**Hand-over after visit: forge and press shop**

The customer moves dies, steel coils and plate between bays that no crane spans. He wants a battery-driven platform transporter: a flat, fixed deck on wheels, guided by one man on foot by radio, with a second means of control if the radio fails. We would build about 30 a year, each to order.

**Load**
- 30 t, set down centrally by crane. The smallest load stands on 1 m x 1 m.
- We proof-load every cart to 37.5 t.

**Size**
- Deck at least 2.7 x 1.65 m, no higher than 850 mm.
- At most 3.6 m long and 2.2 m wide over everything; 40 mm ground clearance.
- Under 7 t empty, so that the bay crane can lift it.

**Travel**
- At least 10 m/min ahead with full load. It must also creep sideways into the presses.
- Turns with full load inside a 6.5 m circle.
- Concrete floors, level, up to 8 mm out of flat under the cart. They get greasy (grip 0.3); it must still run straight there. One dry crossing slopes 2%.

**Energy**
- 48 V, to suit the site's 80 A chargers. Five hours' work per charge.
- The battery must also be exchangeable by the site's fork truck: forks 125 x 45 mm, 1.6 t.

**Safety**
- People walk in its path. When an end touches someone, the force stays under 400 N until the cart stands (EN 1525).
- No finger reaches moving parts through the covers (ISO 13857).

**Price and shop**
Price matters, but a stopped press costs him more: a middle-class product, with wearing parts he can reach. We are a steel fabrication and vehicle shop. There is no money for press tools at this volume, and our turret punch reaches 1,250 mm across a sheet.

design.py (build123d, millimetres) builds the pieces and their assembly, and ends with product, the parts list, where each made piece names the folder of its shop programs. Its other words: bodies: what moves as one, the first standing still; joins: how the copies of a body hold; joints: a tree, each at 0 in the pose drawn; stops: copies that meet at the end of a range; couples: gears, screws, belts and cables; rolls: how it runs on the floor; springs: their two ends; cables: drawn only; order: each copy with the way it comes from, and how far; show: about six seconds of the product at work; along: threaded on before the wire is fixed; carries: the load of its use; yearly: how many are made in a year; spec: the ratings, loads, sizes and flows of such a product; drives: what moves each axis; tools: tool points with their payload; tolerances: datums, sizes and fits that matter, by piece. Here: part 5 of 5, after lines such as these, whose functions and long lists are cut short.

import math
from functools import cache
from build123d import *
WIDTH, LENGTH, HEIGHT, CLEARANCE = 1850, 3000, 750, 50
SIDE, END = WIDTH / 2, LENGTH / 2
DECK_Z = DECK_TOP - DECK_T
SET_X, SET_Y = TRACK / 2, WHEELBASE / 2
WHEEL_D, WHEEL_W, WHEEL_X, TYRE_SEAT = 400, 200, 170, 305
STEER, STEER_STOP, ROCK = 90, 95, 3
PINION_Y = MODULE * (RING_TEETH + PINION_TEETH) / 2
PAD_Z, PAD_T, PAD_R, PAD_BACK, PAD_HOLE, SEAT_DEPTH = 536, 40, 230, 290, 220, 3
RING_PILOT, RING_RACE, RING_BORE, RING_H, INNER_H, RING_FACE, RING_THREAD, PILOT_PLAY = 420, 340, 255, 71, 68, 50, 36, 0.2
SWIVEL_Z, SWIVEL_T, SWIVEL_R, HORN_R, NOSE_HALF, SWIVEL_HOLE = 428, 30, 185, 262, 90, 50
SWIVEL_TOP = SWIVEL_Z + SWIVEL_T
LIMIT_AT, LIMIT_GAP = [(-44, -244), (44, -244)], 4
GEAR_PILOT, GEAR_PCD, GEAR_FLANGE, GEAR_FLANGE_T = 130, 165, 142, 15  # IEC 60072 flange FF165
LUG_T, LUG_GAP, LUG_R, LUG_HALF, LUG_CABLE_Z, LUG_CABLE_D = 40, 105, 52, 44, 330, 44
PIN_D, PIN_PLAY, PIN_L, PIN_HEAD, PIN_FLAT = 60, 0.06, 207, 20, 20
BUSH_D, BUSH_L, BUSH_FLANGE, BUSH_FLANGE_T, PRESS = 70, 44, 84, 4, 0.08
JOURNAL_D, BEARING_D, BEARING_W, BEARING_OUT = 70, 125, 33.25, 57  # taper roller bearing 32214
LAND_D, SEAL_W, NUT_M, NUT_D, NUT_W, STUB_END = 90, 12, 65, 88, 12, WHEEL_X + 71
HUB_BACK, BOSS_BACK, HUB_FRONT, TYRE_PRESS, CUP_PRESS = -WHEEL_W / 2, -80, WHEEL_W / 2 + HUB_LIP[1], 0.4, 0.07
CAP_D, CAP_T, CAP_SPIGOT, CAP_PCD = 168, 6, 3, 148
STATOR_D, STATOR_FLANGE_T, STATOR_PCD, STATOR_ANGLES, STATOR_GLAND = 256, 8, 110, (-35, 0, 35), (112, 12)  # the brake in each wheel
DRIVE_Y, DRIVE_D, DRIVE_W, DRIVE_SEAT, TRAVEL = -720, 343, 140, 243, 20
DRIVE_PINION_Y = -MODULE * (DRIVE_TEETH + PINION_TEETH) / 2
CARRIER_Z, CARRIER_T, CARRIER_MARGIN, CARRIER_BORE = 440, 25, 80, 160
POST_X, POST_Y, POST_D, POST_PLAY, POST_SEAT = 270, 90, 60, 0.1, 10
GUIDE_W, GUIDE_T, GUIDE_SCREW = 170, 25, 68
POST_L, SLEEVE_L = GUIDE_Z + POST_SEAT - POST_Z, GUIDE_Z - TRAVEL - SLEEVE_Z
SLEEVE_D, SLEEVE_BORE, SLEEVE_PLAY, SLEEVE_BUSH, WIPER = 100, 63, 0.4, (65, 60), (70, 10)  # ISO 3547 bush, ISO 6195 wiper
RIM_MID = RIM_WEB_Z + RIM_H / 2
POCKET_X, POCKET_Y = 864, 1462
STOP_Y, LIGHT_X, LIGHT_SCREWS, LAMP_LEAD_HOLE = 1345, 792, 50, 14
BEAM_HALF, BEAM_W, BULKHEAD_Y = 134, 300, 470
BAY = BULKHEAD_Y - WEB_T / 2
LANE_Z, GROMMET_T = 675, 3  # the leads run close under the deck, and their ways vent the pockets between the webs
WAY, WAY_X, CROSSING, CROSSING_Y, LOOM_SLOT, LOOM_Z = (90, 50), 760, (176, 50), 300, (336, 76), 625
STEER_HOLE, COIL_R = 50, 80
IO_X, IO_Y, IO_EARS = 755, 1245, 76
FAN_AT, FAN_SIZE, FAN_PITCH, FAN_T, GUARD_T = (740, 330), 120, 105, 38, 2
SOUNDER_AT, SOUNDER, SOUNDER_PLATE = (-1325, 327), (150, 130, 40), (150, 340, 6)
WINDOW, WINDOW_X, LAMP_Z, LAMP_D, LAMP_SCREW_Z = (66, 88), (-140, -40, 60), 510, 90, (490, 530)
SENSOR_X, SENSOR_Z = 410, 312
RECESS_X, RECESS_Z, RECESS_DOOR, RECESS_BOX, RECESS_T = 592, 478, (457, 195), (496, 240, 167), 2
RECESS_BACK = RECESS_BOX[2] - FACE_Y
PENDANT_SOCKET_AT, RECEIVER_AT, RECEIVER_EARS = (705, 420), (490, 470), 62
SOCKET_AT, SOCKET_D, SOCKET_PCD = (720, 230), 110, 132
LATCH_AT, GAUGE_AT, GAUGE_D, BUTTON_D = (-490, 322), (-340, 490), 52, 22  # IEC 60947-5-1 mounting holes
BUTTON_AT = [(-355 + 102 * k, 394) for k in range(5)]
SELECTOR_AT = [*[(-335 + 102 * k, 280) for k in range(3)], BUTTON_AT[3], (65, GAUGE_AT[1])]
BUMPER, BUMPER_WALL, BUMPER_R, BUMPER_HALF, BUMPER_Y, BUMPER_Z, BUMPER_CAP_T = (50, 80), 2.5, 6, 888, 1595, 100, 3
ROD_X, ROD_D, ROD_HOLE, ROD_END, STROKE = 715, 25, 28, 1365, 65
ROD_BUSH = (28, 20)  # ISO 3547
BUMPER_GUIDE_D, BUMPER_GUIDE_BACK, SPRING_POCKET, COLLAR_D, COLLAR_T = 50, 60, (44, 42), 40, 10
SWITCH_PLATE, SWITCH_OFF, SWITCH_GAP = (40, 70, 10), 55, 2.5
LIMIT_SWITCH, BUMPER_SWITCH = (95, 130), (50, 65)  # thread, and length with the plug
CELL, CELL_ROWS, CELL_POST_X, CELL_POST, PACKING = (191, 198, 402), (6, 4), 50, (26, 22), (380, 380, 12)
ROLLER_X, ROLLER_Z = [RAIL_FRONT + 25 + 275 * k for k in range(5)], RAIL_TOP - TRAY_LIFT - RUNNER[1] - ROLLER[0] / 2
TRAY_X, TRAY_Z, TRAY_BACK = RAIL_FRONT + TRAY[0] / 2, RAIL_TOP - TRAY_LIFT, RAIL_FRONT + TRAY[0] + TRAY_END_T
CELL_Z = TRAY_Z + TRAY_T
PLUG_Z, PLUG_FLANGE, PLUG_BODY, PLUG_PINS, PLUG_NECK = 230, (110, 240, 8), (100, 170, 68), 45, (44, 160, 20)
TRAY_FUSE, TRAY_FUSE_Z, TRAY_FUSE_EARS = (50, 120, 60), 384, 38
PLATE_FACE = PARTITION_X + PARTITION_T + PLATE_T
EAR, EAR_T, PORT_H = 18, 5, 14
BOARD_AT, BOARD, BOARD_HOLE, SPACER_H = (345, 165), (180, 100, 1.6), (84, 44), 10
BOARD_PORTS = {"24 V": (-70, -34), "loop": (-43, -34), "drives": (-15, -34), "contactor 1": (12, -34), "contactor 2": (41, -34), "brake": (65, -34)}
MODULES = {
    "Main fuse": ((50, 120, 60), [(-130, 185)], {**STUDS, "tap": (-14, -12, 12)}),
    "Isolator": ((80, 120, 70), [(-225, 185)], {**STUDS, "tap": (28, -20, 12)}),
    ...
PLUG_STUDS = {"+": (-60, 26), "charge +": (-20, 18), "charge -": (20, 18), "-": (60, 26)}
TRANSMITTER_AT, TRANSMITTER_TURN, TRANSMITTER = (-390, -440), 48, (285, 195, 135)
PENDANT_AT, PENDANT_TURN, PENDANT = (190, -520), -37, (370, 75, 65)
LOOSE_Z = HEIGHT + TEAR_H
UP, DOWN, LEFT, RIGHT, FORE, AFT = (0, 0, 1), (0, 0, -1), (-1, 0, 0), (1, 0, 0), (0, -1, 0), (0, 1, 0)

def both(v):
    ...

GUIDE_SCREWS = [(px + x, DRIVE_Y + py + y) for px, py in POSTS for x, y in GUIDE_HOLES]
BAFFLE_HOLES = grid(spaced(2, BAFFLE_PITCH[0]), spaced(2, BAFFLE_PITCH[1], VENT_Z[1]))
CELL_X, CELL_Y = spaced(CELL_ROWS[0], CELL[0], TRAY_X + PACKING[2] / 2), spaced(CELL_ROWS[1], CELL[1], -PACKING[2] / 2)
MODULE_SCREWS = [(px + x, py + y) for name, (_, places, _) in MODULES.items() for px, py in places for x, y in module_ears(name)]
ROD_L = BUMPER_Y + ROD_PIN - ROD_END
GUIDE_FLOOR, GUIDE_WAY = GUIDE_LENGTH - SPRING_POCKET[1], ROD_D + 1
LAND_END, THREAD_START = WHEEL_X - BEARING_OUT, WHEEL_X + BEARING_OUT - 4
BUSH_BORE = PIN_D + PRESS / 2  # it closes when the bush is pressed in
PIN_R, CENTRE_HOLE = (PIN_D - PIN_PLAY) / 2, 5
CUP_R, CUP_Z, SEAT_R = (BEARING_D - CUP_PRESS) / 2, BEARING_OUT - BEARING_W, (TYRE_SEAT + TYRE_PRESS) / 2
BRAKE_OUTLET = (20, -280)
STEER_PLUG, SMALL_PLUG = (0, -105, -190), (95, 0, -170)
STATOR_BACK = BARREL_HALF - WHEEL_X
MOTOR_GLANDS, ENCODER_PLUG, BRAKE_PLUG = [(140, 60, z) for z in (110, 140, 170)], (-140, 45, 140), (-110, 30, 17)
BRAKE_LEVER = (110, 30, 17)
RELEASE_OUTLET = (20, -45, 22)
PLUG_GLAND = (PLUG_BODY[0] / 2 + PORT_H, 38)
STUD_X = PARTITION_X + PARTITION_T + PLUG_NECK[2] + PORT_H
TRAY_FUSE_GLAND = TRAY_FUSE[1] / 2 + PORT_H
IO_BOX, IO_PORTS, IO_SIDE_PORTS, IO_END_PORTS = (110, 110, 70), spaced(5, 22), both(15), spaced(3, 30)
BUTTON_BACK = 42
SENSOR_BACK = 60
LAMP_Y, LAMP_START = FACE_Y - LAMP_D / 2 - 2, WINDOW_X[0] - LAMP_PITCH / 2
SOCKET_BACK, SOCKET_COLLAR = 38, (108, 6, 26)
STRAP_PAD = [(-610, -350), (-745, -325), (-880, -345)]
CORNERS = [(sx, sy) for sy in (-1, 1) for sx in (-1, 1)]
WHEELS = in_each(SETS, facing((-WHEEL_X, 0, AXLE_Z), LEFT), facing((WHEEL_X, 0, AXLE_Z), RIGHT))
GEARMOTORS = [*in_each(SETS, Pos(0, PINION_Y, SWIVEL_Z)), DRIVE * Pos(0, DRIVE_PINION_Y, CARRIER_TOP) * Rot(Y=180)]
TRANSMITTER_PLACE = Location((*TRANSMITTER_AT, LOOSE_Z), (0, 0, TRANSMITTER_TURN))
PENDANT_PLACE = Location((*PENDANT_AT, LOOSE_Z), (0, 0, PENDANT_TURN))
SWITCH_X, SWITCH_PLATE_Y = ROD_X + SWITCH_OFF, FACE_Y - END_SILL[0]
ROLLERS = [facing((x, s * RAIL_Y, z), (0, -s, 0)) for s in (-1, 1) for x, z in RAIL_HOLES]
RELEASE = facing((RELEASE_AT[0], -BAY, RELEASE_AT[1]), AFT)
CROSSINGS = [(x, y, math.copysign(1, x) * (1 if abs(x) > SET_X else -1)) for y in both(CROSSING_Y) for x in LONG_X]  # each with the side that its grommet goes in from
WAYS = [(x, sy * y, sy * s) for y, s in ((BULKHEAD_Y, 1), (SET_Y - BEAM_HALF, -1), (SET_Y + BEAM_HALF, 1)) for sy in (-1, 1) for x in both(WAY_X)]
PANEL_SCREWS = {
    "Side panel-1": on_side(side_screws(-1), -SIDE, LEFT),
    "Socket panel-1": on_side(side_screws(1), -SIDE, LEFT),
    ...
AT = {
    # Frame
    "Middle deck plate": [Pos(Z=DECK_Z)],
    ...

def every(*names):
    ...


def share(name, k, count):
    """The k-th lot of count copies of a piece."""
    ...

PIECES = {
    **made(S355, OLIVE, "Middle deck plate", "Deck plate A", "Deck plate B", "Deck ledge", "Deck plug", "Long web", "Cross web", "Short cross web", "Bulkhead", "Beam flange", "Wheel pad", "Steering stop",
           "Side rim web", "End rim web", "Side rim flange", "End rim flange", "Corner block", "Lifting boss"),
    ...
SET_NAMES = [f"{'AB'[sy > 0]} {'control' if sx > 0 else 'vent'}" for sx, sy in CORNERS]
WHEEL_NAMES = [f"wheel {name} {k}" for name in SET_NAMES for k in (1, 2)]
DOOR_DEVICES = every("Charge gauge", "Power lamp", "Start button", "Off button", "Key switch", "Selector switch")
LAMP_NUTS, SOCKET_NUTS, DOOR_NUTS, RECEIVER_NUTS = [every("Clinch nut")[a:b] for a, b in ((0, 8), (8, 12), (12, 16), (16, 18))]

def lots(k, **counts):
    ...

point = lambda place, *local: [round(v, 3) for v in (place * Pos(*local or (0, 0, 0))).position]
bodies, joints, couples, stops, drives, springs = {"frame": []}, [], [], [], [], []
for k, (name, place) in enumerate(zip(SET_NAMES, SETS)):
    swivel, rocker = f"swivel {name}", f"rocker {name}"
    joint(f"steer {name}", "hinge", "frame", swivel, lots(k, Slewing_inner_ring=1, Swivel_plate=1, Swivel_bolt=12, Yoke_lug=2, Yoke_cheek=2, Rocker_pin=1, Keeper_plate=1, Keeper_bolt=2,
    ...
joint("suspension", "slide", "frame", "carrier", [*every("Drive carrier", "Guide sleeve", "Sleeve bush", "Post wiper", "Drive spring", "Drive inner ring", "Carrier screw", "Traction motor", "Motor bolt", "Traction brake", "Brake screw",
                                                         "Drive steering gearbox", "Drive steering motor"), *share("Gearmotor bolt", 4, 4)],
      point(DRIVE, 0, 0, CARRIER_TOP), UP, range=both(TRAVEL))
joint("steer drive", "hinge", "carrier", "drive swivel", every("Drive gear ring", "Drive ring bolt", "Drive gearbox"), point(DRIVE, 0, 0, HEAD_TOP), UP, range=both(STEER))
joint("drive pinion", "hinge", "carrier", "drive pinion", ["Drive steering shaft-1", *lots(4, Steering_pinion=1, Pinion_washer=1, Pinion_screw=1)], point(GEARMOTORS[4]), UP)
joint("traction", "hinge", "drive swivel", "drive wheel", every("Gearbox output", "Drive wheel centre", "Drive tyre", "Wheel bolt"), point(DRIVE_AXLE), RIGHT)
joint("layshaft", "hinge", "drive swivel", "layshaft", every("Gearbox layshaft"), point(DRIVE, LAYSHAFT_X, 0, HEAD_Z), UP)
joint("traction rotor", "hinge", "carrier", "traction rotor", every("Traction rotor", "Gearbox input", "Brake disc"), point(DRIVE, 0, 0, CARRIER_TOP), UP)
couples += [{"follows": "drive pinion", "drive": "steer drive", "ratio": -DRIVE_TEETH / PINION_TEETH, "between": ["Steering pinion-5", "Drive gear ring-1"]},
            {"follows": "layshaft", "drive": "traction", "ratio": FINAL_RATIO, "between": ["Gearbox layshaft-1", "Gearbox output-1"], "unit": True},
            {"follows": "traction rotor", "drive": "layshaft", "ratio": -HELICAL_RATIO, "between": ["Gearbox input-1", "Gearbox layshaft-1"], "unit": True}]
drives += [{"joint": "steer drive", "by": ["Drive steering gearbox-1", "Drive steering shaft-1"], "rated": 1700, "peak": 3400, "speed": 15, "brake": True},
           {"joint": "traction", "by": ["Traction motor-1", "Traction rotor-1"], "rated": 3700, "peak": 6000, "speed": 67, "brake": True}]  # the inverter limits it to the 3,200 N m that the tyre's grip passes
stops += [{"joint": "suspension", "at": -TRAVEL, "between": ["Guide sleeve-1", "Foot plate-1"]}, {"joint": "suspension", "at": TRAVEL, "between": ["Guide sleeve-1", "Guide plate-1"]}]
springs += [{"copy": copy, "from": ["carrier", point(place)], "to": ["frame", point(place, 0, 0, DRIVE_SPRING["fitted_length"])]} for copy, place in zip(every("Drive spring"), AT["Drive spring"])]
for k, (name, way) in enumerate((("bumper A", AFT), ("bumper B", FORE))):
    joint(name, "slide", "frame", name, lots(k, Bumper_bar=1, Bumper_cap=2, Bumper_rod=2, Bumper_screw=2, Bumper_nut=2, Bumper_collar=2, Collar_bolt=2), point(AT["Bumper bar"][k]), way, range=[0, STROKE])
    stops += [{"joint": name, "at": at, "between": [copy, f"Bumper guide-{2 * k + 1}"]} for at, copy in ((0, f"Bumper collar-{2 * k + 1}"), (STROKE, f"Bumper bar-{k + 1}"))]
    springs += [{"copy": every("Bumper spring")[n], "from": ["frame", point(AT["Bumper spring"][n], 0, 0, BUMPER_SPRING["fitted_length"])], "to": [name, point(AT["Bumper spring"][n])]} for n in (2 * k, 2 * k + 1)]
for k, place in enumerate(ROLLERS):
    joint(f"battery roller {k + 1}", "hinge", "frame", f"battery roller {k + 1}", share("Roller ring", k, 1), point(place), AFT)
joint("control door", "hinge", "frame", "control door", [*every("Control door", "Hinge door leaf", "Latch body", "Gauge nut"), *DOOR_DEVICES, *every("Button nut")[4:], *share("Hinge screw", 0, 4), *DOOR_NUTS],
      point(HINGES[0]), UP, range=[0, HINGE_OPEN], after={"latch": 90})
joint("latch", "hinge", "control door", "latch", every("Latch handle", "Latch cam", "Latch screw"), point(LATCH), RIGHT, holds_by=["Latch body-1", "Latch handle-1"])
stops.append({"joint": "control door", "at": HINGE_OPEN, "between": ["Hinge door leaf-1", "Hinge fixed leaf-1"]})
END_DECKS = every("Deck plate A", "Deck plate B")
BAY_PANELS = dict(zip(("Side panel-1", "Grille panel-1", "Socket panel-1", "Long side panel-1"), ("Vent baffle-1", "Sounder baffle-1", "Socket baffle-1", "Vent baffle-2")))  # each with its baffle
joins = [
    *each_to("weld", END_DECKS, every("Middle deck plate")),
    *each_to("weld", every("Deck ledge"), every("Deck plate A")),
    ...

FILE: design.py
# ==== Cables
# 48 V rail: 24 cells, 700 Ah -> fuse 500 A and socket on the tray -> plug -> fuse 400 A -> isolator -> two contactors in series -> distribution block, in 120 mm2 leads.
#   All six drives together draw 371 A at their rating, and 658 A for seconds.
#   Traction motor (8 kW, 200 A, 340 A peak): traction inverter, leads U, V and W of 70 mm2; its encoder and winding sensor: the inverter, one lead.
#   Four steering motors with encoder and brake (1.5 kW, 38 A, 70 A peak): a steering driver each, one hybrid lead with 6 mm2 cores, coiled over the swivel.
#   Eight wheel brakes (0.8 A each): the safe brake output of their set's driver, through its hybrid lead and the motor's two outlets.
#   Towing (6.7 A): the main fuse's input -> fuse 10 A, or the fused inlet from any 48 V battery -> tow switch -> a two-core lead to the release input of each
#   set's driver, which passes it to the wheel brakes through a diode, with no logic alive. Off its run position the switch also opens the stop loop.
#   The drive's steering motor (0.75 kW, 19 A, 38 A peak): the fifth driver, one hybrid lead to the carrier.
#   Charging (80 A): socket -> two leads of 35 mm2 -> charge contactor -> fuse 125 A -> the battery plug's studs. The socket is dead until the charger's
#   pilot closes; the pilot wakes the converter, and the controller then bars the drives, runs the fans and closes the charge contactor.
# 24 V rail: the isolator's tap -> fuse 15 A -> converter, 12.5 A -> vehicle controller and stop relay board.
#   The converter feeds its two remote inputs from its own 48 V: one two-core lead runs to the key switch, one to the pilot; a link passes the pilot on to the controller.
#   Four stop buttons, four bumper switches, eight limit switches, four ultrasonic sensors, lamps, sounder, receiver and pendant: the I/O box
#   of their corner, and its trunk to the controller. Two fans (0.25 A), the charge contactor (0.25 A) and the door's devices: the controller.
#   The CAN leads join controller, drivers and inverter, and carry 24 V for their logic and the steering brakes, and both channels of safe torque off.
#   Two contactor coils (0.5 A each) and the traction brake (2.1 A): the stop relay board, through two force-guided relays in series. Either channel of the
#   stop loop drops them all, takes the torque off the drives and applies the wheel brakes. A third relay lets the controller apply the traction brake.
#   The controller reads the relays' break contacts and the contactors' mirror contacts, and does not start again while one is welded.

def cable(d, corners, body="frame", finish="black rubber", bend=3.3):
    """A cable along straight runs, rounded at each corner to bend x d. body: one name, or one for each corner."""
    points, owners = [Vector(*p) for p in corners], [body] * len(corners) if isinstance(body, str) else body
    ways = [(b - a).normalized() for a, b in zip(points, points[1:])]
    through = [(owners[0], points[0], ways[0])]
    for owner, p, a, b in zip(owners[1:], points[1:], ways, ways[1:]):
        cut = bend * d * math.tan(math.radians(a.get_angle(b)) / 2)
        through += [(owner, p - a * cut, a), (owner, p + b * cut, b)]
    through.append((owners[-1], points[-1], ways[-1]))
    return {"d": d, "finish": finish, "through": [[owner, [round(v, 2) for v in p], [round(v, 4) for v in way]] for owner, p, way in through]}


def port(name, terminal, k=0):
    if name == "Stop relay board":
        return point(AT[name][0], *BOARD_PORTS[terminal], BOARD[2])
    if name == "Battery plug":
        return (STUD_X, 0, PLUG_Z + PLUG_STUDS[terminal][0])
    (_, _, h), _, ports = MODULES[name]
    return point(AT[name][k], *ports[terminal][:2], h + PORT_H)


def rise(start, z):
    return [start, (start[0], start[1], z)]


def reach(start, x):
    return [start, (x, start[1], start[2])]


def arch(d, start, end, out, finish="black rubber"):
    """From terminal to terminal, so far out from the plates."""
    return cable(d, [*reach(start, PLATE_FACE + out), *reach(end, PLATE_FACE + out)[::-1]], finish=finish)


def riser(start, x, y=None):
    """Out from a terminal to x, along the cart to y, and up under the deck."""
    return [*reach(start, x), *rise((x, start[1] if y is None else y, start[2]), LANE_Z)[y is None:]]


def moving(item, body, count):
    """The last count points of a cable belong to that body."""
    for entry in item["through"][-count:]:
        entry[0] = body
    return item


MAIN, POWER, HYBRID, SMALL_HYBRID, CHARGE, TRUNK, BUS, SIGNAL, WIRE = 20, 16, 18, 14, 12, 10, 8, 6, 5
PLUS, ORANGE, CAN = "#b02020 rubber", "#e07818 rubber", "#7a4aa0 rubber"
LINK_Z, POST_REACH, PLUG_X = CELL_Z + CELL[2] + 14, CELL_POST[0] / 2, TRAY_BACK + PLUG_GLAND[1]
END_POSTS = (CELL_X[0] - CELL_POST_X, CELL_X[-1] + CELL_POST_X)
HYBRID_X, PHASE_X, LOOM_EXIT_Y = 740, 710, -BULKHEAD_Y - 20
INVERTER, DRIVER, CONTROLLER, PLUG, BLOCK, RELAYS, CONTACTOR, TOW = "Traction inverter", "Steering driver", "Vehicle controller", "Battery plug", "Distribution block", "Stop relay board", "Main contactor", "Tow switch"

# In the battery the links lie on the cells' lids, and pass over no steel but the tray's end.
cables = [
    *[cable(MAIN, [(a + CELL_POST_X + POST_REACH, y, LINK_Z), (b - CELL_POST_X - POST_REACH, y, LINK_Z)], finish="grey rubber") for y in CELL_Y for a, b in zip(CELL_X, CELL_X[1:])],
    *[cable(MAIN, [(END_POSTS[k % 2], a + POST_REACH, LINK_Z), (END_POSTS[k % 2], b - POST_REACH, LINK_Z)], finish="grey rubber") for k, (a, b) in enumerate(zip(CELL_Y, CELL_Y[1:]))],
    cable(MAIN, [*reach((END_POSTS[1] + POST_REACH, CELL_Y[0], LINK_Z), PLUG_X), (PLUG_X, CELL_Y[0], TRAY_FUSE_Z + TRAY_FUSE_GLAND)], finish=PLUS),
    cable(MAIN, [*rise((PLUG_X, CELL_Y[0], TRAY_FUSE_Z - TRAY_FUSE_GLAND), PLUG_Z), (PLUG_X, -PLUG_GLAND[0], PLUG_Z)], finish=PLUS),
    cable(MAIN, [*reach((END_POSTS[1] + POST_REACH, CELL_Y[-1], LINK_Z), PLUG_X), (PLUG_X, CELL_Y[-1], PLUG_Z), (PLUG_X, PLUG_GLAND[0], PLUG_Z)]),
    arch(MAIN, port(PLUG, "+"), port("Main fuse", "in"), 145, PLUS),
    arch(MAIN, port("Main fuse", "out"), port("Isolator", "in"), 155, PLUS),
    arch(MAIN, port("Isolator", "out"), port(CONTACTOR, "in"), 175, PLUS),
    arch(MAIN, port(CONTACTOR, "out"), port(CONTACTOR, "in", 1), 175, PLUS),
    arch(MAIN, port(CONTACTOR, "out", 1), port(BLOCK, "+ in"), 175, PLUS),
    arch(MAIN, port(PLUG, "-"), port(BLOCK, "- in"), 125),
    arch(POWER, port(BLOCK, "+"), port(INVERTER, "+"), 150, PLUS),
    arch(POWER, port(BLOCK, "-"), port(INVERTER, "-"), 150),
    *[arch(POWER, port(BLOCK, f"driver {k}"), port(DRIVER, "48 V", k), 120 + 20 * k) for k in range(5)],
    arch(CHARGE, port(PLUG, "charge +"), port("Charge fuse", "out"), 100, PLUS),
    arch(CHARGE, port("Charge fuse", "in"), port("Charge contactor", "out"), 115, PLUS),
    arch(WIRE, port(CONTROLLER, "charge"), port("Charge contactor", "coil"), 95),
    arch(SIGNAL, port("Isolator", "tap"), port("Control fuse", "in"), 105, PLUS),
    arch(SIGNAL, port("Control fuse", "out"), port("Converter", "+"), 80, PLUS),
    arch(SIGNAL, port(BLOCK, "converter"), port("Converter", "-"), 80),
    arch(SIGNAL, port("Converter", "24 V"), port(CONTROLLER, "24 V"), 80),
    arch(SIGNAL, port("Converter", "board"), port(RELAYS, "24 V"), 110),
    arch(WIRE, port("Converter", "pilot out"), port(CONTROLLER, "pilot"), 80),
    arch(SIGNAL, port("Main fuse", "tap"), port("Tow fuse", "in"), 95, PLUS),
    arch(SIGNAL, port("Tow fuse", "out"), port(TOW, "+"), 95, PLUS),
    arch(SIGNAL, port(BLOCK, "tow"), port(TOW, "-"), 105),
    arch(BUS, port("Tow inlet", "lead"), port(TOW, "inlet"), 105),
    arch(WIRE, port(TOW, "loop"), port(CONTROLLER, "tow"), 200),
    *[arch(WIRE, port(TOW, f"brakes {k}"), port(DRIVER, "release", driver), out) for k, (driver, out) in enumerate(((0, 96), (2, 145), (3, 160), (4, 175)))],
    arch(SIGNAL, port(CONTROLLER, "loop"), port(RELAYS, "loop"), 80),
    arch(SIGNAL, port(RELAYS, "drives"), port(INVERTER, "stop"), 190),
    *[arch(SIGNAL, port(RELAYS, f"contactor {k + 1}"), port(CONTACTOR, "coil", k), out) for k, out in enumerate((200, 210))],
    *[arch(BUS, a, b, out, CAN) for a, b, out in ((port(CONTROLLER, "CAN"), port(DRIVER, "CAN in", 4), 95), (port(DRIVER, "CAN out"), port(INVERTER, "CAN"), 215),
                                                  *[(port(DRIVER, "CAN out", k + 1), port(DRIVER, "CAN in", k), 95) for k in range(4)])],
    cable(WIRE, [*reach(port(CONTROLLER, "fan A"), FAN_AT[0] + 35), *rise((FAN_AT[0] + 35, FAN_T / 2 - BAY, FAN_AT[1] - FAN_SIZE / 2), 240)[::-1]]),
    cable(WIRE, [*reach(start := port(CONTROLLER, "fan B"), 650), *reach((FAN_AT[0] - FAN_SIZE / 2, BAY - FAN_T / 2, start[2]), 650)[::-1]]),
]

# To the charging socket: across the cart, through the bulkhead, and down behind it.
for start, x, y, far_x, dz, d, finish in ((port("Charge contactor", "in"), 740, 286, -767, 20, CHARGE, PLUS), (port(PLUG, "charge -"), 722, 268, -782, -20, CHARGE, "black rubber"),
                                          (port("Converter", "pilot"), PHASE_X, 225, -794, 0, SIGNAL, "black rubber")):
    up, end = riser(start, x, y), (SOCKET_BACK - SIDE, SOCKET_AT[0], SOCKET_AT[1] + dz)
    cables.append(cable(d, [*up, (far_x, up[-1][1], LANE_Z), *rise((far_x, BULKHEAD_Y + 60, LANE_Z), end[2]), *reach(end, far_x)[::-1]], finish=finish))


# To the drive: the span from the bulkhead to the carrier hangs free, and takes the suspension's travel.
def to_drive(d, up, x, end, finish="black rubber"):
    y = up[-1][1]
    lead = cable(d, [*up, (360, y, LANE_Z), (260, y, LOOM_Z), (x, y, LOOM_Z), (x, LOOM_EXIT_Y, LOOM_Z)], finish=finish)
    lead["through"] += cable(d, end, "carrier")["through"] if len(end) > 1 else [["carrier", *end, FORE]]
    return lead


on_motor, on_brake = [lambda p, name=name: [point(AT[name][0], *p)] for name in ("Traction motor", "Traction brake")]
lever, small_plug = point(RELEASE, *RELEASE_OUTLET), point(GEARMOTORS[4], *SMALL_PLUG)
cables += [
    *[to_drive(POWER, riser(port(INVERTER, phase), PHASE_X), x, on_motor(gland), ORANGE) for phase, x, gland in zip("UVW", (150, 130, 110), MOTOR_GLANDS)],
    to_drive(SIGNAL, [*rise(lever, 560), *rise((lever[0], -314, 560), LANE_Z)], 85, on_brake(BRAKE_LEVER)),  # the hand release's Bowden cable
    to_drive(SIGNAL, riser(port(RELAYS, "brake"), PHASE_X, -304), -95, on_brake(BRAKE_PLUG)),
    to_drive(BUS, riser(port(INVERTER, "encoder"), PHASE_X), -120, on_motor(ENCODER_PLUG), "#2f8a4a rubber"),
    to_drive(SMALL_HYBRID, riser(port(DRIVER, "motor", 1), 760, -276), -148, [(-175, DRIVE_Y, small_plug[2]), *reach(small_plug, -175)[::-1]], ORANGE),
]

# To each corner, and from its I/O box to what stands round it. For each corner: its driver, and the x and y at which its hybrid lead and its trunk rise.
RISERS = [(2, (785, -257), (808, -238)), (0, (HYBRID_X, -416), (IO_X, -405)), (3, (HYBRID_X, None), (PHASE_X, None)), (4, (HYBRID_X, None), (IO_X, None))]
# The hybrid lead makes a turn and a half over the swivel: its metre of length takes the 90 degrees by winding up and unwinding.
COIL = [(SET_X + u * COIL_R, SET_Y + v * COIL_R, LANE_Z - HYBRID * n) for n, (u, v) in enumerate((2 * [(-1, 1), (-1, -1), (1, -1), (1, 1)])[:6])]
drop = lambda sx, sy, k, z: rise((sx * (IO_X + IO_PORTS[k]), sy * IO_Y, DECK_Z - IO_BOX[2] - PORT_H), z)
IO_HALF_X, IO_HALF_Y = IO_BOX[0] / 2 + PORT_H, IO_BOX[1] / 2 + PORT_H
for k, ((sx, sy), (driver, hybrid_at, trunk_at)) in enumerate(zip(CORNERS, RISERS)):
    corner = lambda *points: [(sx * px, sy * py, pz) for px, py, pz in points]
    over = lambda up, x: up if sx > 0 else [*up, (-x, up[-1][1], LANE_Z)]
    swivel, rocker = f"swivel {SET_NAMES[k]}", f"rocker {SET_NAMES[k]}"
    down = corner((HYBRID_X, SET_Y + COIL_R, LANE_Z), *COIL, (SET_X, SET_Y, SWIVEL_TOP + 22), (SET_X, SET_Y, LUG_CABLE_Z))
    cables.append(moving(cable(HYBRID, [*over(riser(port(DRIVER, "motor", driver), *hybrid_at), HYBRID_X), *down, *rise(point(GEARMOTORS[k], *STEER_PLUG), LUG_CABLE_Z)[::-1]], finish=ORANGE), swivel, 5))
    for s, wheel in zip((-1, 1), WHEELS[2 * k:]):
        outlet, gland = point(GEARMOTORS[k], s * BRAKE_OUTLET[0], STEER_PLUG[1], BRAKE_OUTLET[1]), point(wheel, STATOR_GLAND[0], 0, STATOR_BACK - STATOR_GLAND[1])
        cables.append(moving(cable(WIRE, [*rise(outlet, 110), (outlet[0], gland[1], 110), *reach(gland, outlet[0])[::-1]], swivel), rocker, 3))
    cables += [
        cable(TRUNK, [*over(riser(port(CONTROLLER, SET_NAMES[k]), *trunk_at), IO_X), *corner((IO_X, IO_Y - IO_HALF_Y, LANE_Z))]),
        *[cable(WIRE, corner((SET_X + px, SET_Y - py, SWIVEL_TOP + LIMIT_GAP + LIMIT_SWITCH[1]), *reach((SET_X + px, IO_Y + dy, LANE_Z), IO_X - IO_HALF_X))) for (px, py), dy in zip(LIMIT_AT, IO_SIDE_PORTS)],
        cable(WIRE, corner((IO_X + IO_END_PORTS[2], IO_Y + IO_HALF_Y, LANE_Z), *reach((IO_X + IO_END_PORTS[2], STOP_Y, RIM_MID), POCKET_X - BUTTON_BACK))),
        cable(WIRE, corner((IO_X, IO_Y + IO_HALF_Y, LANE_Z), (IO_X, 1410, RIM_MID), (LIGHT_X, 1410, RIM_MID), (LIGHT_X, POCKET_Y, RIM_MID))),
        cable(WIRE, [*drop(sx, sy, 3, 400), *corner((IO_X + IO_PORTS[3], 1330, SENSOR_Z), (SENSOR_X, 1400, SENSOR_Z), (SENSOR_X, END - SENSOR_BACK, SENSOR_Z))]),
        cable(WIRE, [*drop(sx, sy, 4, 380), *corner(*rise((SWITCH_X, 1460, 200), BUMPER_Z), (SWITCH_X, ROD_END + SWITCH_GAP + BUMPER_SWITCH[1], BUMPER_Z))]),
    ]
    if sx == sy:
        cables.append(cable(WIRE, [*drop(sx, sy, 0, LAMP_Z), *corner((IO_X + IO_PORTS[0], 1378, LAMP_Z), (240, 1378, LAMP_Z), (240, LAMP_Y - LAMP_D / 2, LAMP_Z))]))
    else:
        px, pz = PENDANT_SOCKET_AT
        cables.append(cable(BUS, [*drop(sx, sy, 0, pz), *corner((px, -RECESS_BACK - 28, pz))]))
cables += [
    cable(WIRE, [*drop(1, -1, 1, RECEIVER_AT[1]), *reach((IO_X + IO_PORTS[1], -1290, RECEIVER_AT[1]), RECEIVER_AT[0]), (RECEIVER_AT[0], RECESS_BACK + 13, RECEIVER_AT[1])]),
    cable(WIRE, [*drop(1, -1, 2, SOUNDER_AT[1] + 150), *reach((IO_X, -1205, SOUNDER_AT[1] + 150), 898), (898, -1205, SOUNDER_AT[1]), (898, SOUNDER_AT[0] + SOUNDER[0] / 2, SOUNDER_AT[1])]),
]

# On the door: a chain from device to device, one loom that hangs in a loop by the hinge, and the key's own lead to the converter.
DEVICE_X = SIDE - BUTTON_BACK
CHAIN = [*SELECTOR_AT[2::-1], *BUTTON_AT, SELECTOR_AT[4], GAUGE_AT]
cables += [cable(WIRE, [(DEVICE_X, a[0], a[1] + 5), (DEVICE_X - 25, a[0], a[1] + 5), (DEVICE_X - 25, b[0], b[1] - 5), (DEVICE_X, b[0], b[1] - 5)], "control door") for a, b in zip(CHAIN, CHAIN[1:])]
LOOM_Y, LOOM_TOP = SELECTOR_AT[4]
cables.append(moving(cable(TRUNK, [*reach(start := port(CONTROLLER, "door"), 830), *rise((830, LOOM_Y, start[2]), LOOM_TOP), (DEVICE_X, LOOM_Y, LOOM_TOP)]), "control door", 3))
KEY_Y, KEY_Z = BUTTON_AT[4]
cables.append(moving(cable(WIRE, [*reach(start := port("Converter", "key"), 640), (640, start[1], 120), *rise((845, KEY_Y, 120), KEY_Z), (DEVICE_X, KEY_Y, KEY_Z)]), "control door", 3))

HOSE, HOSE_X = 28, PENDANT_SOCKET_AT[0]
HOSE_Z = LOOSE_Z + HOSE / 2 + 1
cables += [
    cable(HOSE, [point(PENDANT_PLACE, PENDANT[0] / 2, 0, PENDANT[2] / 2), point(PENDANT_PLACE, PENDANT[0] / 2 + 70, 0, PENDANT[2] / 2 - 6), (490, -990, HOSE_Z), (HOSE_X, -1400, HOSE_Z), (HOSE_X, -1575, HOSE_Z),
                 (HOSE_X, -1575, PENDANT_SOCKET_AT[1]), (HOSE_X, RECESS_BACK - RECESS_T - 45, PENDANT_SOCKET_AT[1])]),
    cable(14, [(-640, -340, LOOSE_Z + 45), (-590, -370, LOOSE_Z + 225), (-515, -413, LOOSE_Z + 275), point(TRANSMITTER_PLACE, -60, TRANSMITTER[1] / 2, TRANSMITTER[2] + 92)]),
    cable(14, [(STRAP_PAD[0][0], STRAP_PAD[0][1], LOOSE_Z + 30), point(TRANSMITTER_PLACE, -40, TRANSMITTER[1] / 2 - 8, 30)]),
]

# ==== Order of assembly

def put(copies, way=UP, travel=60):
    return {"put": copies, "from": list(way), "travel": travel}


def put_along(copies, *moves):
    """moves lead from its place to the outside."""
    return {"put": copies, "path": [list(move) for move in moves]}


def one_by_one(copies, way=UP, travel=60):
    return [put([copy], way, travel) for copy in copies]


def aside(name, first, steps, way=UP, travel=60):
    """A group that is built on the bench, and then goes in as one."""
    return [{"group": name, "steps": [{"put": first}, *steps]}, put(["@" + name], way, travel)]


back = lambda way: tuple(-v for v in way)
OUT_X, OUT_Y = (LEFT, RIGHT), (FORE, AFT)

order = [{"put": every("Middle deck plate")}, *[put([deck], way) for deck, way in zip(END_DECKS, OUT_Y)],
         put(every("Deck ledge"), DOWN), put(every("Long web"), DOWN, 160), put(every("Cross web", "Short cross web", "Bulkhead"), DOWN, 160)]
for k in range(2):
    order += [put(share("Side rim web", k, 1), OUT_X[k]), *aside(f"end rim {k + 1}", share("End rim web", k, 1), [put(share("Lifting boss", k, 2), back(OUT_Y[k]))], OUT_Y[k])]
for k, (sx, sy) in enumerate(CORNERS):
    order += aside(f"pocket {k + 1}", share("Corner pocket", k, 1), [put(share("Clinch nut", k, 2), (0, -sy, 0), 10)], DOWN, 120)
order += [put(every("Side pocket", "Corner block"), DOWN, 120), put(every("Beam flange", "Wheel pad"), DOWN, 560), put(every("Steering stop"), DOWN, 450),
          put(every("Side rim flange"), DOWN, 600), put(every("End rim flange"), DOWN, 600), put(every("Corner post", "Side post", "Hinge post", "End post") + every("Door lug")[4:], DOWN, 600)]
for k in range(2):
    order += aside(f"recess {k + 1}", share("Recess box", k, 1), [put(share("Door lug", k, 2), OUT_Y[k]), *([] if k else [put(RECEIVER_NUTS, AFT, 10)])], OUT_Y[k], 200)
order += aside("floor", every("Floor plate"), [put(every("Battery rail")), put(every("Rail strip")), put(every("Partition"))], DOWN, 540)
order += [put(every("Vent sill A", "Vent sill B"), LEFT), *aside("control sill", every("Side sill"), [put(every("Sounder plate"))], RIGHT)]
for k in range(2):
    order += aside(f"end sill {k + 1}", share("End sill", k, 1), [put(share("Bumper guide", k, 2), back(OUT_Y[k]), 110), put(share("Switch plate", k, 2))], OUT_Y[k], 120)

# The frame's four ring seats are milled, and it is drilled for its covers and painted; then the small electrics go in.
order += [put(every("Steering limit switch"), DOWN, 560), put(every("Switch nut")[4:], DOWN, 530), put_along(every("Loom grommet"), (0, -30, 0), (0, 0, -700))]
for copy, (x, y, s) in zip(every("Crossing grommet"), CROSSINGS):
    order.append(put_along([copy], (40 * s, 0, 0), (0, 0, -300), (0, -y, 0), (300 if x > SET_X else -1400, 0, 0)))
order += [put_along([copy], (0, 40 * s, 0), (0, 0, -700)) for copy, (_, _, s) in zip(every("Beam grommet"), WAYS)]
for k, (sx, sy) in enumerate(CORNERS):
    order += [put(share("Stop button", k, 1), (sx, 0, 0), 110), put_along(share("Button nut", k, 1), (-60 * sx, 0, 0), (0, -80 * sy, 0), (0, 0, -700)),
              put(share("Corner lamp", k, 1), (0, sy, 0)), put(share("Corner lamp screw", k, 2), (0, sy, 0)), put_along(share("Steering grommet", k, 1), (110 * sx, 0, 0), (0, 0, -700)),
              put_along(share("Beam grommet", len(WAYS) + k, 1), (40 * sx, 0, 0), (0, 0, -700))]
order += [put(every("IO box"), DOWN, 700), put(every("IO box screw"), DOWN, 720)]
for k, way in enumerate(OUT_Y):
    order += [*[put_along(share(name, k, 2), (0, -80 * way[1], 0), (0, 0, -120)) for name in ("Bumper switch", "Switch nut")],
              put_along(share("Rod bush", k, 4)[::2], (0, -60 * way[1], 0), (0, 0, -120)), put(share("Rod bush", k, 4)[1::2], way, 80)]
for k, way in enumerate(OUT_Y):
    order += [put(lots(k, Signal_lamp_base=1, Red_signal_lamp=1, Amber_signal_lamp=1, Green_signal_lamp=1), back(way), 120), put_along(share("Signal lamp screw", k, 2), (0, -120 * way[1], 0), (0, 0, -550)),
              put(share("Pendant socket", k, 1), way, 220), put(share("Sensor nut", k, 3)[2:], back(way), 40),
              *one_by_one([f"Fan guard-{2 * k + 1}", f"Fan-{k + 1}", f"Fan guard-{2 * k + 2}"], back(way)), put(share("Fan screw", k, 4), back(way))]
order += [put(every("Radio receiver"), FORE, 40), put(every("Receiver screw"), FORE, 20), put(every("Sounder"), RIGHT), put(every("Sounder screw"), RIGHT),
          put_along(every("Release handle"), (0, 60, 0), (250, 0, 0)), put_along(every("Release screw"), (0, 60, 0), (250, 0, 0))]


def gearmotor_steps(k, first, way):
    pinion, washer_, screw = lots(k, Steering_pinion=1, Pinion_washer=1, Pinion_screw=1)
    return [*aside(f"gearmotor {k + 1}", first, one_by_one([pinion, washer_, screw], back(way), 70), way, 450), put(share("Gearmotor bolt", k, 4), way, 45)]


bushes = every("Flanged bush")
order += aside("drive", every("Drive gearbox", "Gearbox input", "Gearbox layshaft", "Gearbox output"), [
    put(every("Drive wheel centre", "Drive tyre"), RIGHT, 240), put(every("Wheel bolt"), RIGHT, 100), put(every("Drive gear ring", "Drive inner ring"), UP, 70), put(every("Drive ring bolt")),
    *aside("carrier", every("Drive carrier"), [put(every("Guide sleeve"), UP, 380), *[put(share(name, k, 2), way, 80) for name in ("Sleeve bush", "Post wiper") for k, way in enumerate((DOWN, UP))]], UP, 380),
    put(every("Carrier screw")),
    put(every("Traction motor", "Traction rotor"), UP, 220), put(every("Motor bolt")), put(every("Traction brake", "Brake disc")), put(every("Brake screw")),
    *gearmotor_steps(4, every("Drive steering gearbox", "Drive steering motor", "Drive steering shaft"), UP), put(every("Drive spring"), UP, 240),
    *[step for k in range(2) for step in (*aside(f"guide {k + 1}", share("Guide post", k, 1), one_by_one(lots(k, Guide_plate=1, Post_screw=1)), UP, 630),
                                          *aside(f"foot {k + 1}", share("Foot plate", k, 1), [put(share("Foot flange", k, 1), AFT)], DOWN, 150))],
    put(every("Post bolt"), DOWN, 150)], DOWN, 730)
for name in ("Guide washer", "Guide screw"):
    for copy, (x, y) in zip(every(name), GUIDE_SCREWS):
        behind = y > DRIVE_Y + POST_Y
        order.append(put_along([copy], (0, 0, -70), *([(0, 50, 0), (0, 0, -300), (math.copysign(170, -x), 0, 0), (0, 0, -400)] if behind else [(0, -154, 0), (0, 0, -650)])))
order += [*[put(copies, FORE, 40) for copies in (share("Guide washer", 1, 8), every("Foot bolt"))], put(every("Deck plug"))]

for k, (sx, sy) in enumerate(CORNERS):
    nose = (0, -sy, 0)
    axle = [put(bushes[2 * k:2 * k + 1], back(nose)), put(bushes[2 * k + 1:2 * k + 2], nose), put(share("Grease nipple", k, 1), DOWN, 20)]
    for w, way in zip((2 * k, 2 * k + 1), OUT_X[::-sy]):
        inner, outer = [lots(2 * w + n, Bearing_cone=1, Bearing_cup=1) for n in range(2)]
        axle += [put(lots(w, Wheel_brake=1, Wheel_brake_discs=1), way, 200), put(share("Wheel brake screw", w, 6), way, 200),
                 *aside(f"wheel {w + 1}", share("Wheel hub", w, 1), [put(share("Load tyre", w, 1), back(way), 220), put(inner, back(way), 90), put(share("Hub seal", w, 1), back(way)),
                                                                     put(share("Brake pin", w, 6), back(way)), put(outer, way, 110)], way, 190),
                 *one_by_one(lots(w, Axle_locknut=1, Hub_cap=1), way, 60), put(share("Cap screw", w, 4), way, 30)]
    order += [put(lots(k, Slewing_gear_ring=1, Slewing_inner_ring=1), DOWN, 540), put(share("Ring bolt", k, 16), UP, 260),
              *aside(f"yoke {k + 1}", share("Swivel plate", k, 1), [put(share("Yoke lug", k, 2), DOWN), *[put([cheek], way) for cheek, way in zip(share("Yoke cheek", k, 2), OUT_X[::-sy])],
                                                                     put(share("Swivel grommet", k, 1)), put(share("Lug grommet", k, 1), nose), put(share("Pinion guard", k, 1), nose, 140),
                                                                     put(share("Guard screw", k, 2), nose, 20)], DOWN, 530),
              put(share("Swivel bolt", k, 12), DOWN, 70), *gearmotor_steps(k, lots(k, Steering_gearbox=1, Steering_motor=1, Steering_output_shaft=1), DOWN),
              *aside(f"axle {k + 1}", share("Rocker", k, 1), axle, DOWN, 420),
              put(share("Rocker pin", k, 1), back(nose), 215), put(share("Keeper plate", k, 1), UP, 20), put(share("Keeper bolt", k, 2), back(nose), 35)]

# Both plates go in through the control door, and the battery rolls in from the vent side.
on_plate = lambda s, name, points: [copy for copy, (y, _) in zip(every(name), points) if y * s > 0]
order += [put(every("Battery plug"), LEFT, 1450), put(share("Plug screw", 1, 4), LEFT, 1450)]
for k, (s, plate, out, sideways) in enumerate(((-1, "Power plate", 45, 45), (1, "Controller plate", 125, -320))):
    units = [put([copy for name, (_, places, _) in MODULES.items() for copy in on_plate(s, name, places)], RIGHT), put(on_plate(s, "Module screw", MODULE_SCREWS), RIGHT, 120)]
    board = [put(every(name), RIGHT, 20) for name in ("Board spacer", "Stop relay board", "Board screw") if s > 0]
    order += [aside(plate.lower(), every(plate), units + board)[0], put_along(["@" + plate.lower()], (out, 0, 0), (0, sideways, 0), (360 - out, 0, 0), (0, 0, 25), (200, 0, 0)),
              put_along(share("Plate screw", k, 4), (150, 0, 0), (0, sideways, 0), (210, 0, 0), (0, 0, 25), (200, 0, 0))]
order += [put_along(lots(k, Roller_stud=1, Roller_ring=1), (0, 60 if k < len(ROLLER_X) else -60, 0), (0, 0, 100), (-1400, 0, 0)) for k in range(len(ROLLERS))]
for k, s in enumerate((-1, 1)):
    order.append(put_along(share("Roller nut", k, len(ROLLER_X)), (0, 13 * s, 0), (0, 0, 100), (-1400, 0, 0)))

order += [*aside("battery", every("Battery tray"), [put(every("Tray runner", "Fork channel"), DOWN), put(every("Tray front"), LEFT), put(every("Tray end"), RIGHT), *[put(share("Tray eye", k, 2), way) for k, way in enumerate(OUT_X)],
                                                    *[put(share("Tray stop", k, 1), way) for k, way in enumerate(OUT_Y)], put(every("Battery socket", "Battery fuse"), RIGHT),
                                                    put(share("Plug screw", 0, 4) + every("Fuse screw"), RIGHT, 120), *one_by_one(every("Battery cell", "Cell packing"), UP, 420)], LEFT, 1400),
          put_along(every("Tray stop screw"), (0, 0, 40), (-200, 0, 0)), put(every("Tray washer"), LEFT, 100), put(every("Tray screw"), LEFT, 120)]

screws = iter(every("Panel screw"))
for (panel, places), way in zip(PANEL_SCREWS.items(), (LEFT, LEFT, LEFT, RIGHT, RIGHT, *OUT_Y)):
    k = OUT_Y.index(way) if way in OUT_Y else None
    if k is not None:
        order += aside(f"end panel {k + 1}", [panel], [put(share("Ultrasonic sensor", k, 2), way, 70), put(share("Sensor nut", k, 3)[:2], back(way), 70)], way, 80)
    elif panel in BAY_PANELS:
        nuts, baffle_screws = [share(name, list(BAY_PANELS).index(panel), len(BAFFLE_HOLES)) for name in ("Baffle nut", "Baffle screw")]
        steps = [nuts, *([SOCKET_NUTS] if panel == "Socket panel-1" else []), [BAY_PANELS[panel]], baffle_screws]
        order += aside(panel[:-2].lower(), [panel], [put(copies, back(way), 20) for copies in steps], way)
    else:
        order.append(put([panel], way))
    order.append(put([next(screws) for _ in places], way, 20))
order += [put(every("Charging socket"), LEFT), put(every("Socket screw"), LEFT, 20), put(every("Socket cap"), LEFT, 30), put(share("Door knob", 0, 2), LEFT, 20), put(["Recess door-1"], AFT), put(share("Door knob", 1, 2), AFT, 20),
          *aside("door", every("Control door"), [put(DOOR_NUTS, LEFT, 10), put(DOOR_DEVICES, RIGHT), put(every("Latch body", "Latch handle"), RIGHT), put(every("Button nut")[4:] + every("Gauge nut"), LEFT),
                                                 *[put(lots(k, Hinge_fixed_leaf=1, Hinge_door_leaf=1), RIGHT) for k in range(2)], put(share("Hinge screw", 0, 4), RIGHT, 20)], RIGHT, 80),
          put(share("Hinge screw", 1, 4), RIGHT, 20), *[put_along([copy], (-60, 0, 0), (0, 0, -340)) for copy in every("Latch cam", "Latch screw")]]  # the cam goes on with the door open
for k, way in enumerate(OUT_Y):
    order += [put(share("Bumper spring", k, 2), way, 120),
              *aside(f"bumper {k + 1}", share("Bumper bar", k, 1), [*[put([cap], side) for cap, side in zip(share("Bumper cap", k, 2), OUT_X[::1 - 2 * k])], put(share("Bumper rod", k, 2), back(way)),
                                                                    put(share("Bumper screw", k, 2), UP, 100), put(share("Bumper nut", k, 2), DOWN, 20)], way, 220),
              put(share("Bumper collar", k, 2), back(way), 30), put_along(share("Collar bolt", k, 2), (0, -60 * way[1], 0), (0, 0, -120)),
              *[put(lots(n, Lifting_ring_base=1, Lifting_ring=1), way, 70) for n in (2 * k, 2 * k + 1)]]
order += [put(every("Hatch tread plate", "Tread plate")), put(every("Deck screw"), UP, 30), put(["Grille panel-2", "Recess door-2"]),
          put(every("Transmitter case", "Transmitter top")), put(every("Carrying strap")), put(every("Pendant", "Pendant stop button")), put(share("Door knob", 2, 2))]


# The fits that the maker holds closer than ISO 2768-m: a point on each, its band on the size as drawn, and its roughness.
def fits(datums, *features):
    return {"general": "ISO 2768-mK", "datums": datums, "features": [{"at": at, "size": band, "ra": ra} for at, band, ra in features]}


tolerances = {
    "Wheel hub": fits([[CAP_D / 2 - 2, 0, HUB_FRONT], [CUP_R, 0, BEARING_OUT]], *[([CUP_R, 0, z], "JS7", 1.6) for z in both(BEARING_OUT)], ([SEAT_R, 0, 0], "js7", 3.2)),
    "Rocker": fits([[LAND_D / 2 - 5, 0, LAND_END], [JOURNAL_D / 2, 0, WHEEL_X]], *[([JOURNAL_D / 2, 0, z], "h7", 0.8) for z in both(WHEEL_X)], ([0, 0, BUSH_D / 2], "JS6", 1.6),
                   *[([LAND_D / 2, 0, z], "h9", 0.8) for z in both(LAND_END - 15)]),
    "Flanged bush": fits([[BUSH_FLANGE / 2 - 3, 0, 0], [(BUSH_D + PRESS) / 2, 0, BUSH_L / 2]], ([(BUSH_D + PRESS) / 2, 0, BUSH_L / 2], "js6", 1.6), ([BUSH_BORE / 2, 0, BUSH_L / 2], "H7", 0.8)),
    "Rocker pin": fits([[0, PIN_R / 2, 0], [PIN_R, 0, PIN_L / 2]], ([PIN_R, 0, PIN_L / 2], "h7", 0.8)),
    "Yoke lug": fits([[0, 100 - LUG_CABLE_D, LUG_T], [PIN_D / 2, 0, LUG_T / 2]], ([PIN_D / 2, 0, LUG_T / 2], "H7", 1.6)),
    "Wheel pad": fits([[RING_RACE / 2, 0, SEAT_DEPTH], [(RING_PILOT + PILOT_PLAY) / 2, 0, 1]], ([(RING_PILOT + PILOT_PLAY) / 2, 0, 1], "H9", 3.2)),
    "Swivel plate": fits([[100, 0, SWIVEL_T - SEAT_DEPTH], [(RING_RACE + PILOT_PLAY) / 2, 0, SWIVEL_T - 1]], ([(RING_RACE + PILOT_PLAY) / 2, 0, SWIVEL_T - 1], "H9", 3.2),
                         ([GEAR_PILOT / 2, PINION_Y, SWIVEL_T / 2], "H8", 1.6)),
    "Drive carrier": fits([[0, 130, CARRIER_T], [CARRIER_BORE / 2, 0, CARRIER_T / 2]], ([CARRIER_BORE / 2, 0, CARRIER_T / 2], "H8", 1.6), ([GEAR_PILOT / 2, DRIVE_PINION_Y, CARRIER_T / 2], "H8", 1.6)),
    "Guide sleeve": fits([[SLEEVE_D / 2 - 5, 0, 0], [SLEEVE_BUSH[0] / 2, 0, 40]], *[([SLEEVE_BUSH[0] / 2, 0, z], "H7", 1.6) for z in (40, SLEEVE_L - 40)],
                         *[([WIPER[0] / 2, 0, z], "H8", 1.6) for z in (5, SLEEVE_L - 5)]),
    "Guide post": fits([[POST_D / 2 - 5, 0, POST_L], [POST_D / 2, 0, POST_L / 2]], ([POST_D / 2, 0, POST_L / 2], "h8", 0.4)),
    "Guide plate": fits([[POST_D / 2 - 5, 0, POST_SEAT], [(POST_D + POST_PLAY) / 2, 0, POST_SEAT / 2]], ([(POST_D + POST_PLAY) / 2, 0, POST_SEAT / 2], "H9", 3.2)),
    "Foot plate": fits([[POST_D / 2 - 5, 0, GUIDE_T - POST_SEAT], [(POST_D + POST_PLAY) / 2, 0, GUIDE_T - POST_SEAT / 2]], ([(POST_D + POST_PLAY) / 2, 0, GUIDE_T - POST_SEAT / 2], "H9", 3.2)),
    "Bumper guide": fits([[BUMPER_GUIDE_BACK / 2 - 5, 0, 0], [ROD_BUSH[0] / 2, 0, 10]], *[([ROD_BUSH[0] / 2, 0, z], "H7", 1.6) for z in (10, GUIDE_FLOOR - 10)]),
    "Bumper rod": fits([[ROD_D / 2 - 3, 0, ROD_L], [ROD_D / 2, 0, ROD_L / 2]], ([ROD_D / 2, 0, ROD_L / 2], "h9", 0.8)),
}


def steered(angle=None):
    """All sets at one angle, or square to the cart's middle, to turn on the spot."""
    spin = math.degrees(math.atan2(SET_Y, SET_X))
    return {**{f"steer {name}": sx * sy * spin if angle is None else angle for name, (sx, sy) in zip(SET_NAMES, CORNERS)}, "steer drive": STEER if angle is None else angle}


product = {
    "name": "Heavy platform transporter AGV, 30 t",
    "yearly": 30,
    "pieces": PIECES,
    "bodies": bodies,
    "joins": joins,
    "joints": joints,
    "stops": stops,
    "couples": couples,
    "springs": springs,
    "drives": drives,
    "rolls": {"along": list(FORE), "wheels": [["traction", "Drive tyre-1"], *[list(pair) for pair in zip(WHEEL_NAMES, every("Load tyre"))]], "driven_by": "traction"},
    "cables": cables,
    "order": order,
    "tolerances": tolerances,
    "tools": [{"on": "Tread plate-1", "at": [0, 0, HEIGHT], "payload_kg": 30000}],
    "carries": [{"on": every("Deck plate A", "Middle deck plate", "Deck plate B"), "newtons": 294300}],  # the load stands on the tread plates, which lie flat on these
    "show": [{"light": True, "seconds": 0.5}, {"move": {"traction": 120}, "seconds": 1.8, "steady": True}, {"move": steered(STEER), "seconds": 1.2}, {"move": steered(), "seconds": 1.2},
             {"move": steered(0), "seconds": 0.8}, {"move": {"traction": 0}, "seconds": 1.8, "steady": True}],
    "spec": {"size": [WIDTH, 2 * BUMPER_Y + BUMPER[0], None], "grams": 6000000, "volts": 48, "watts": 4400, "run_hours": 5},
}
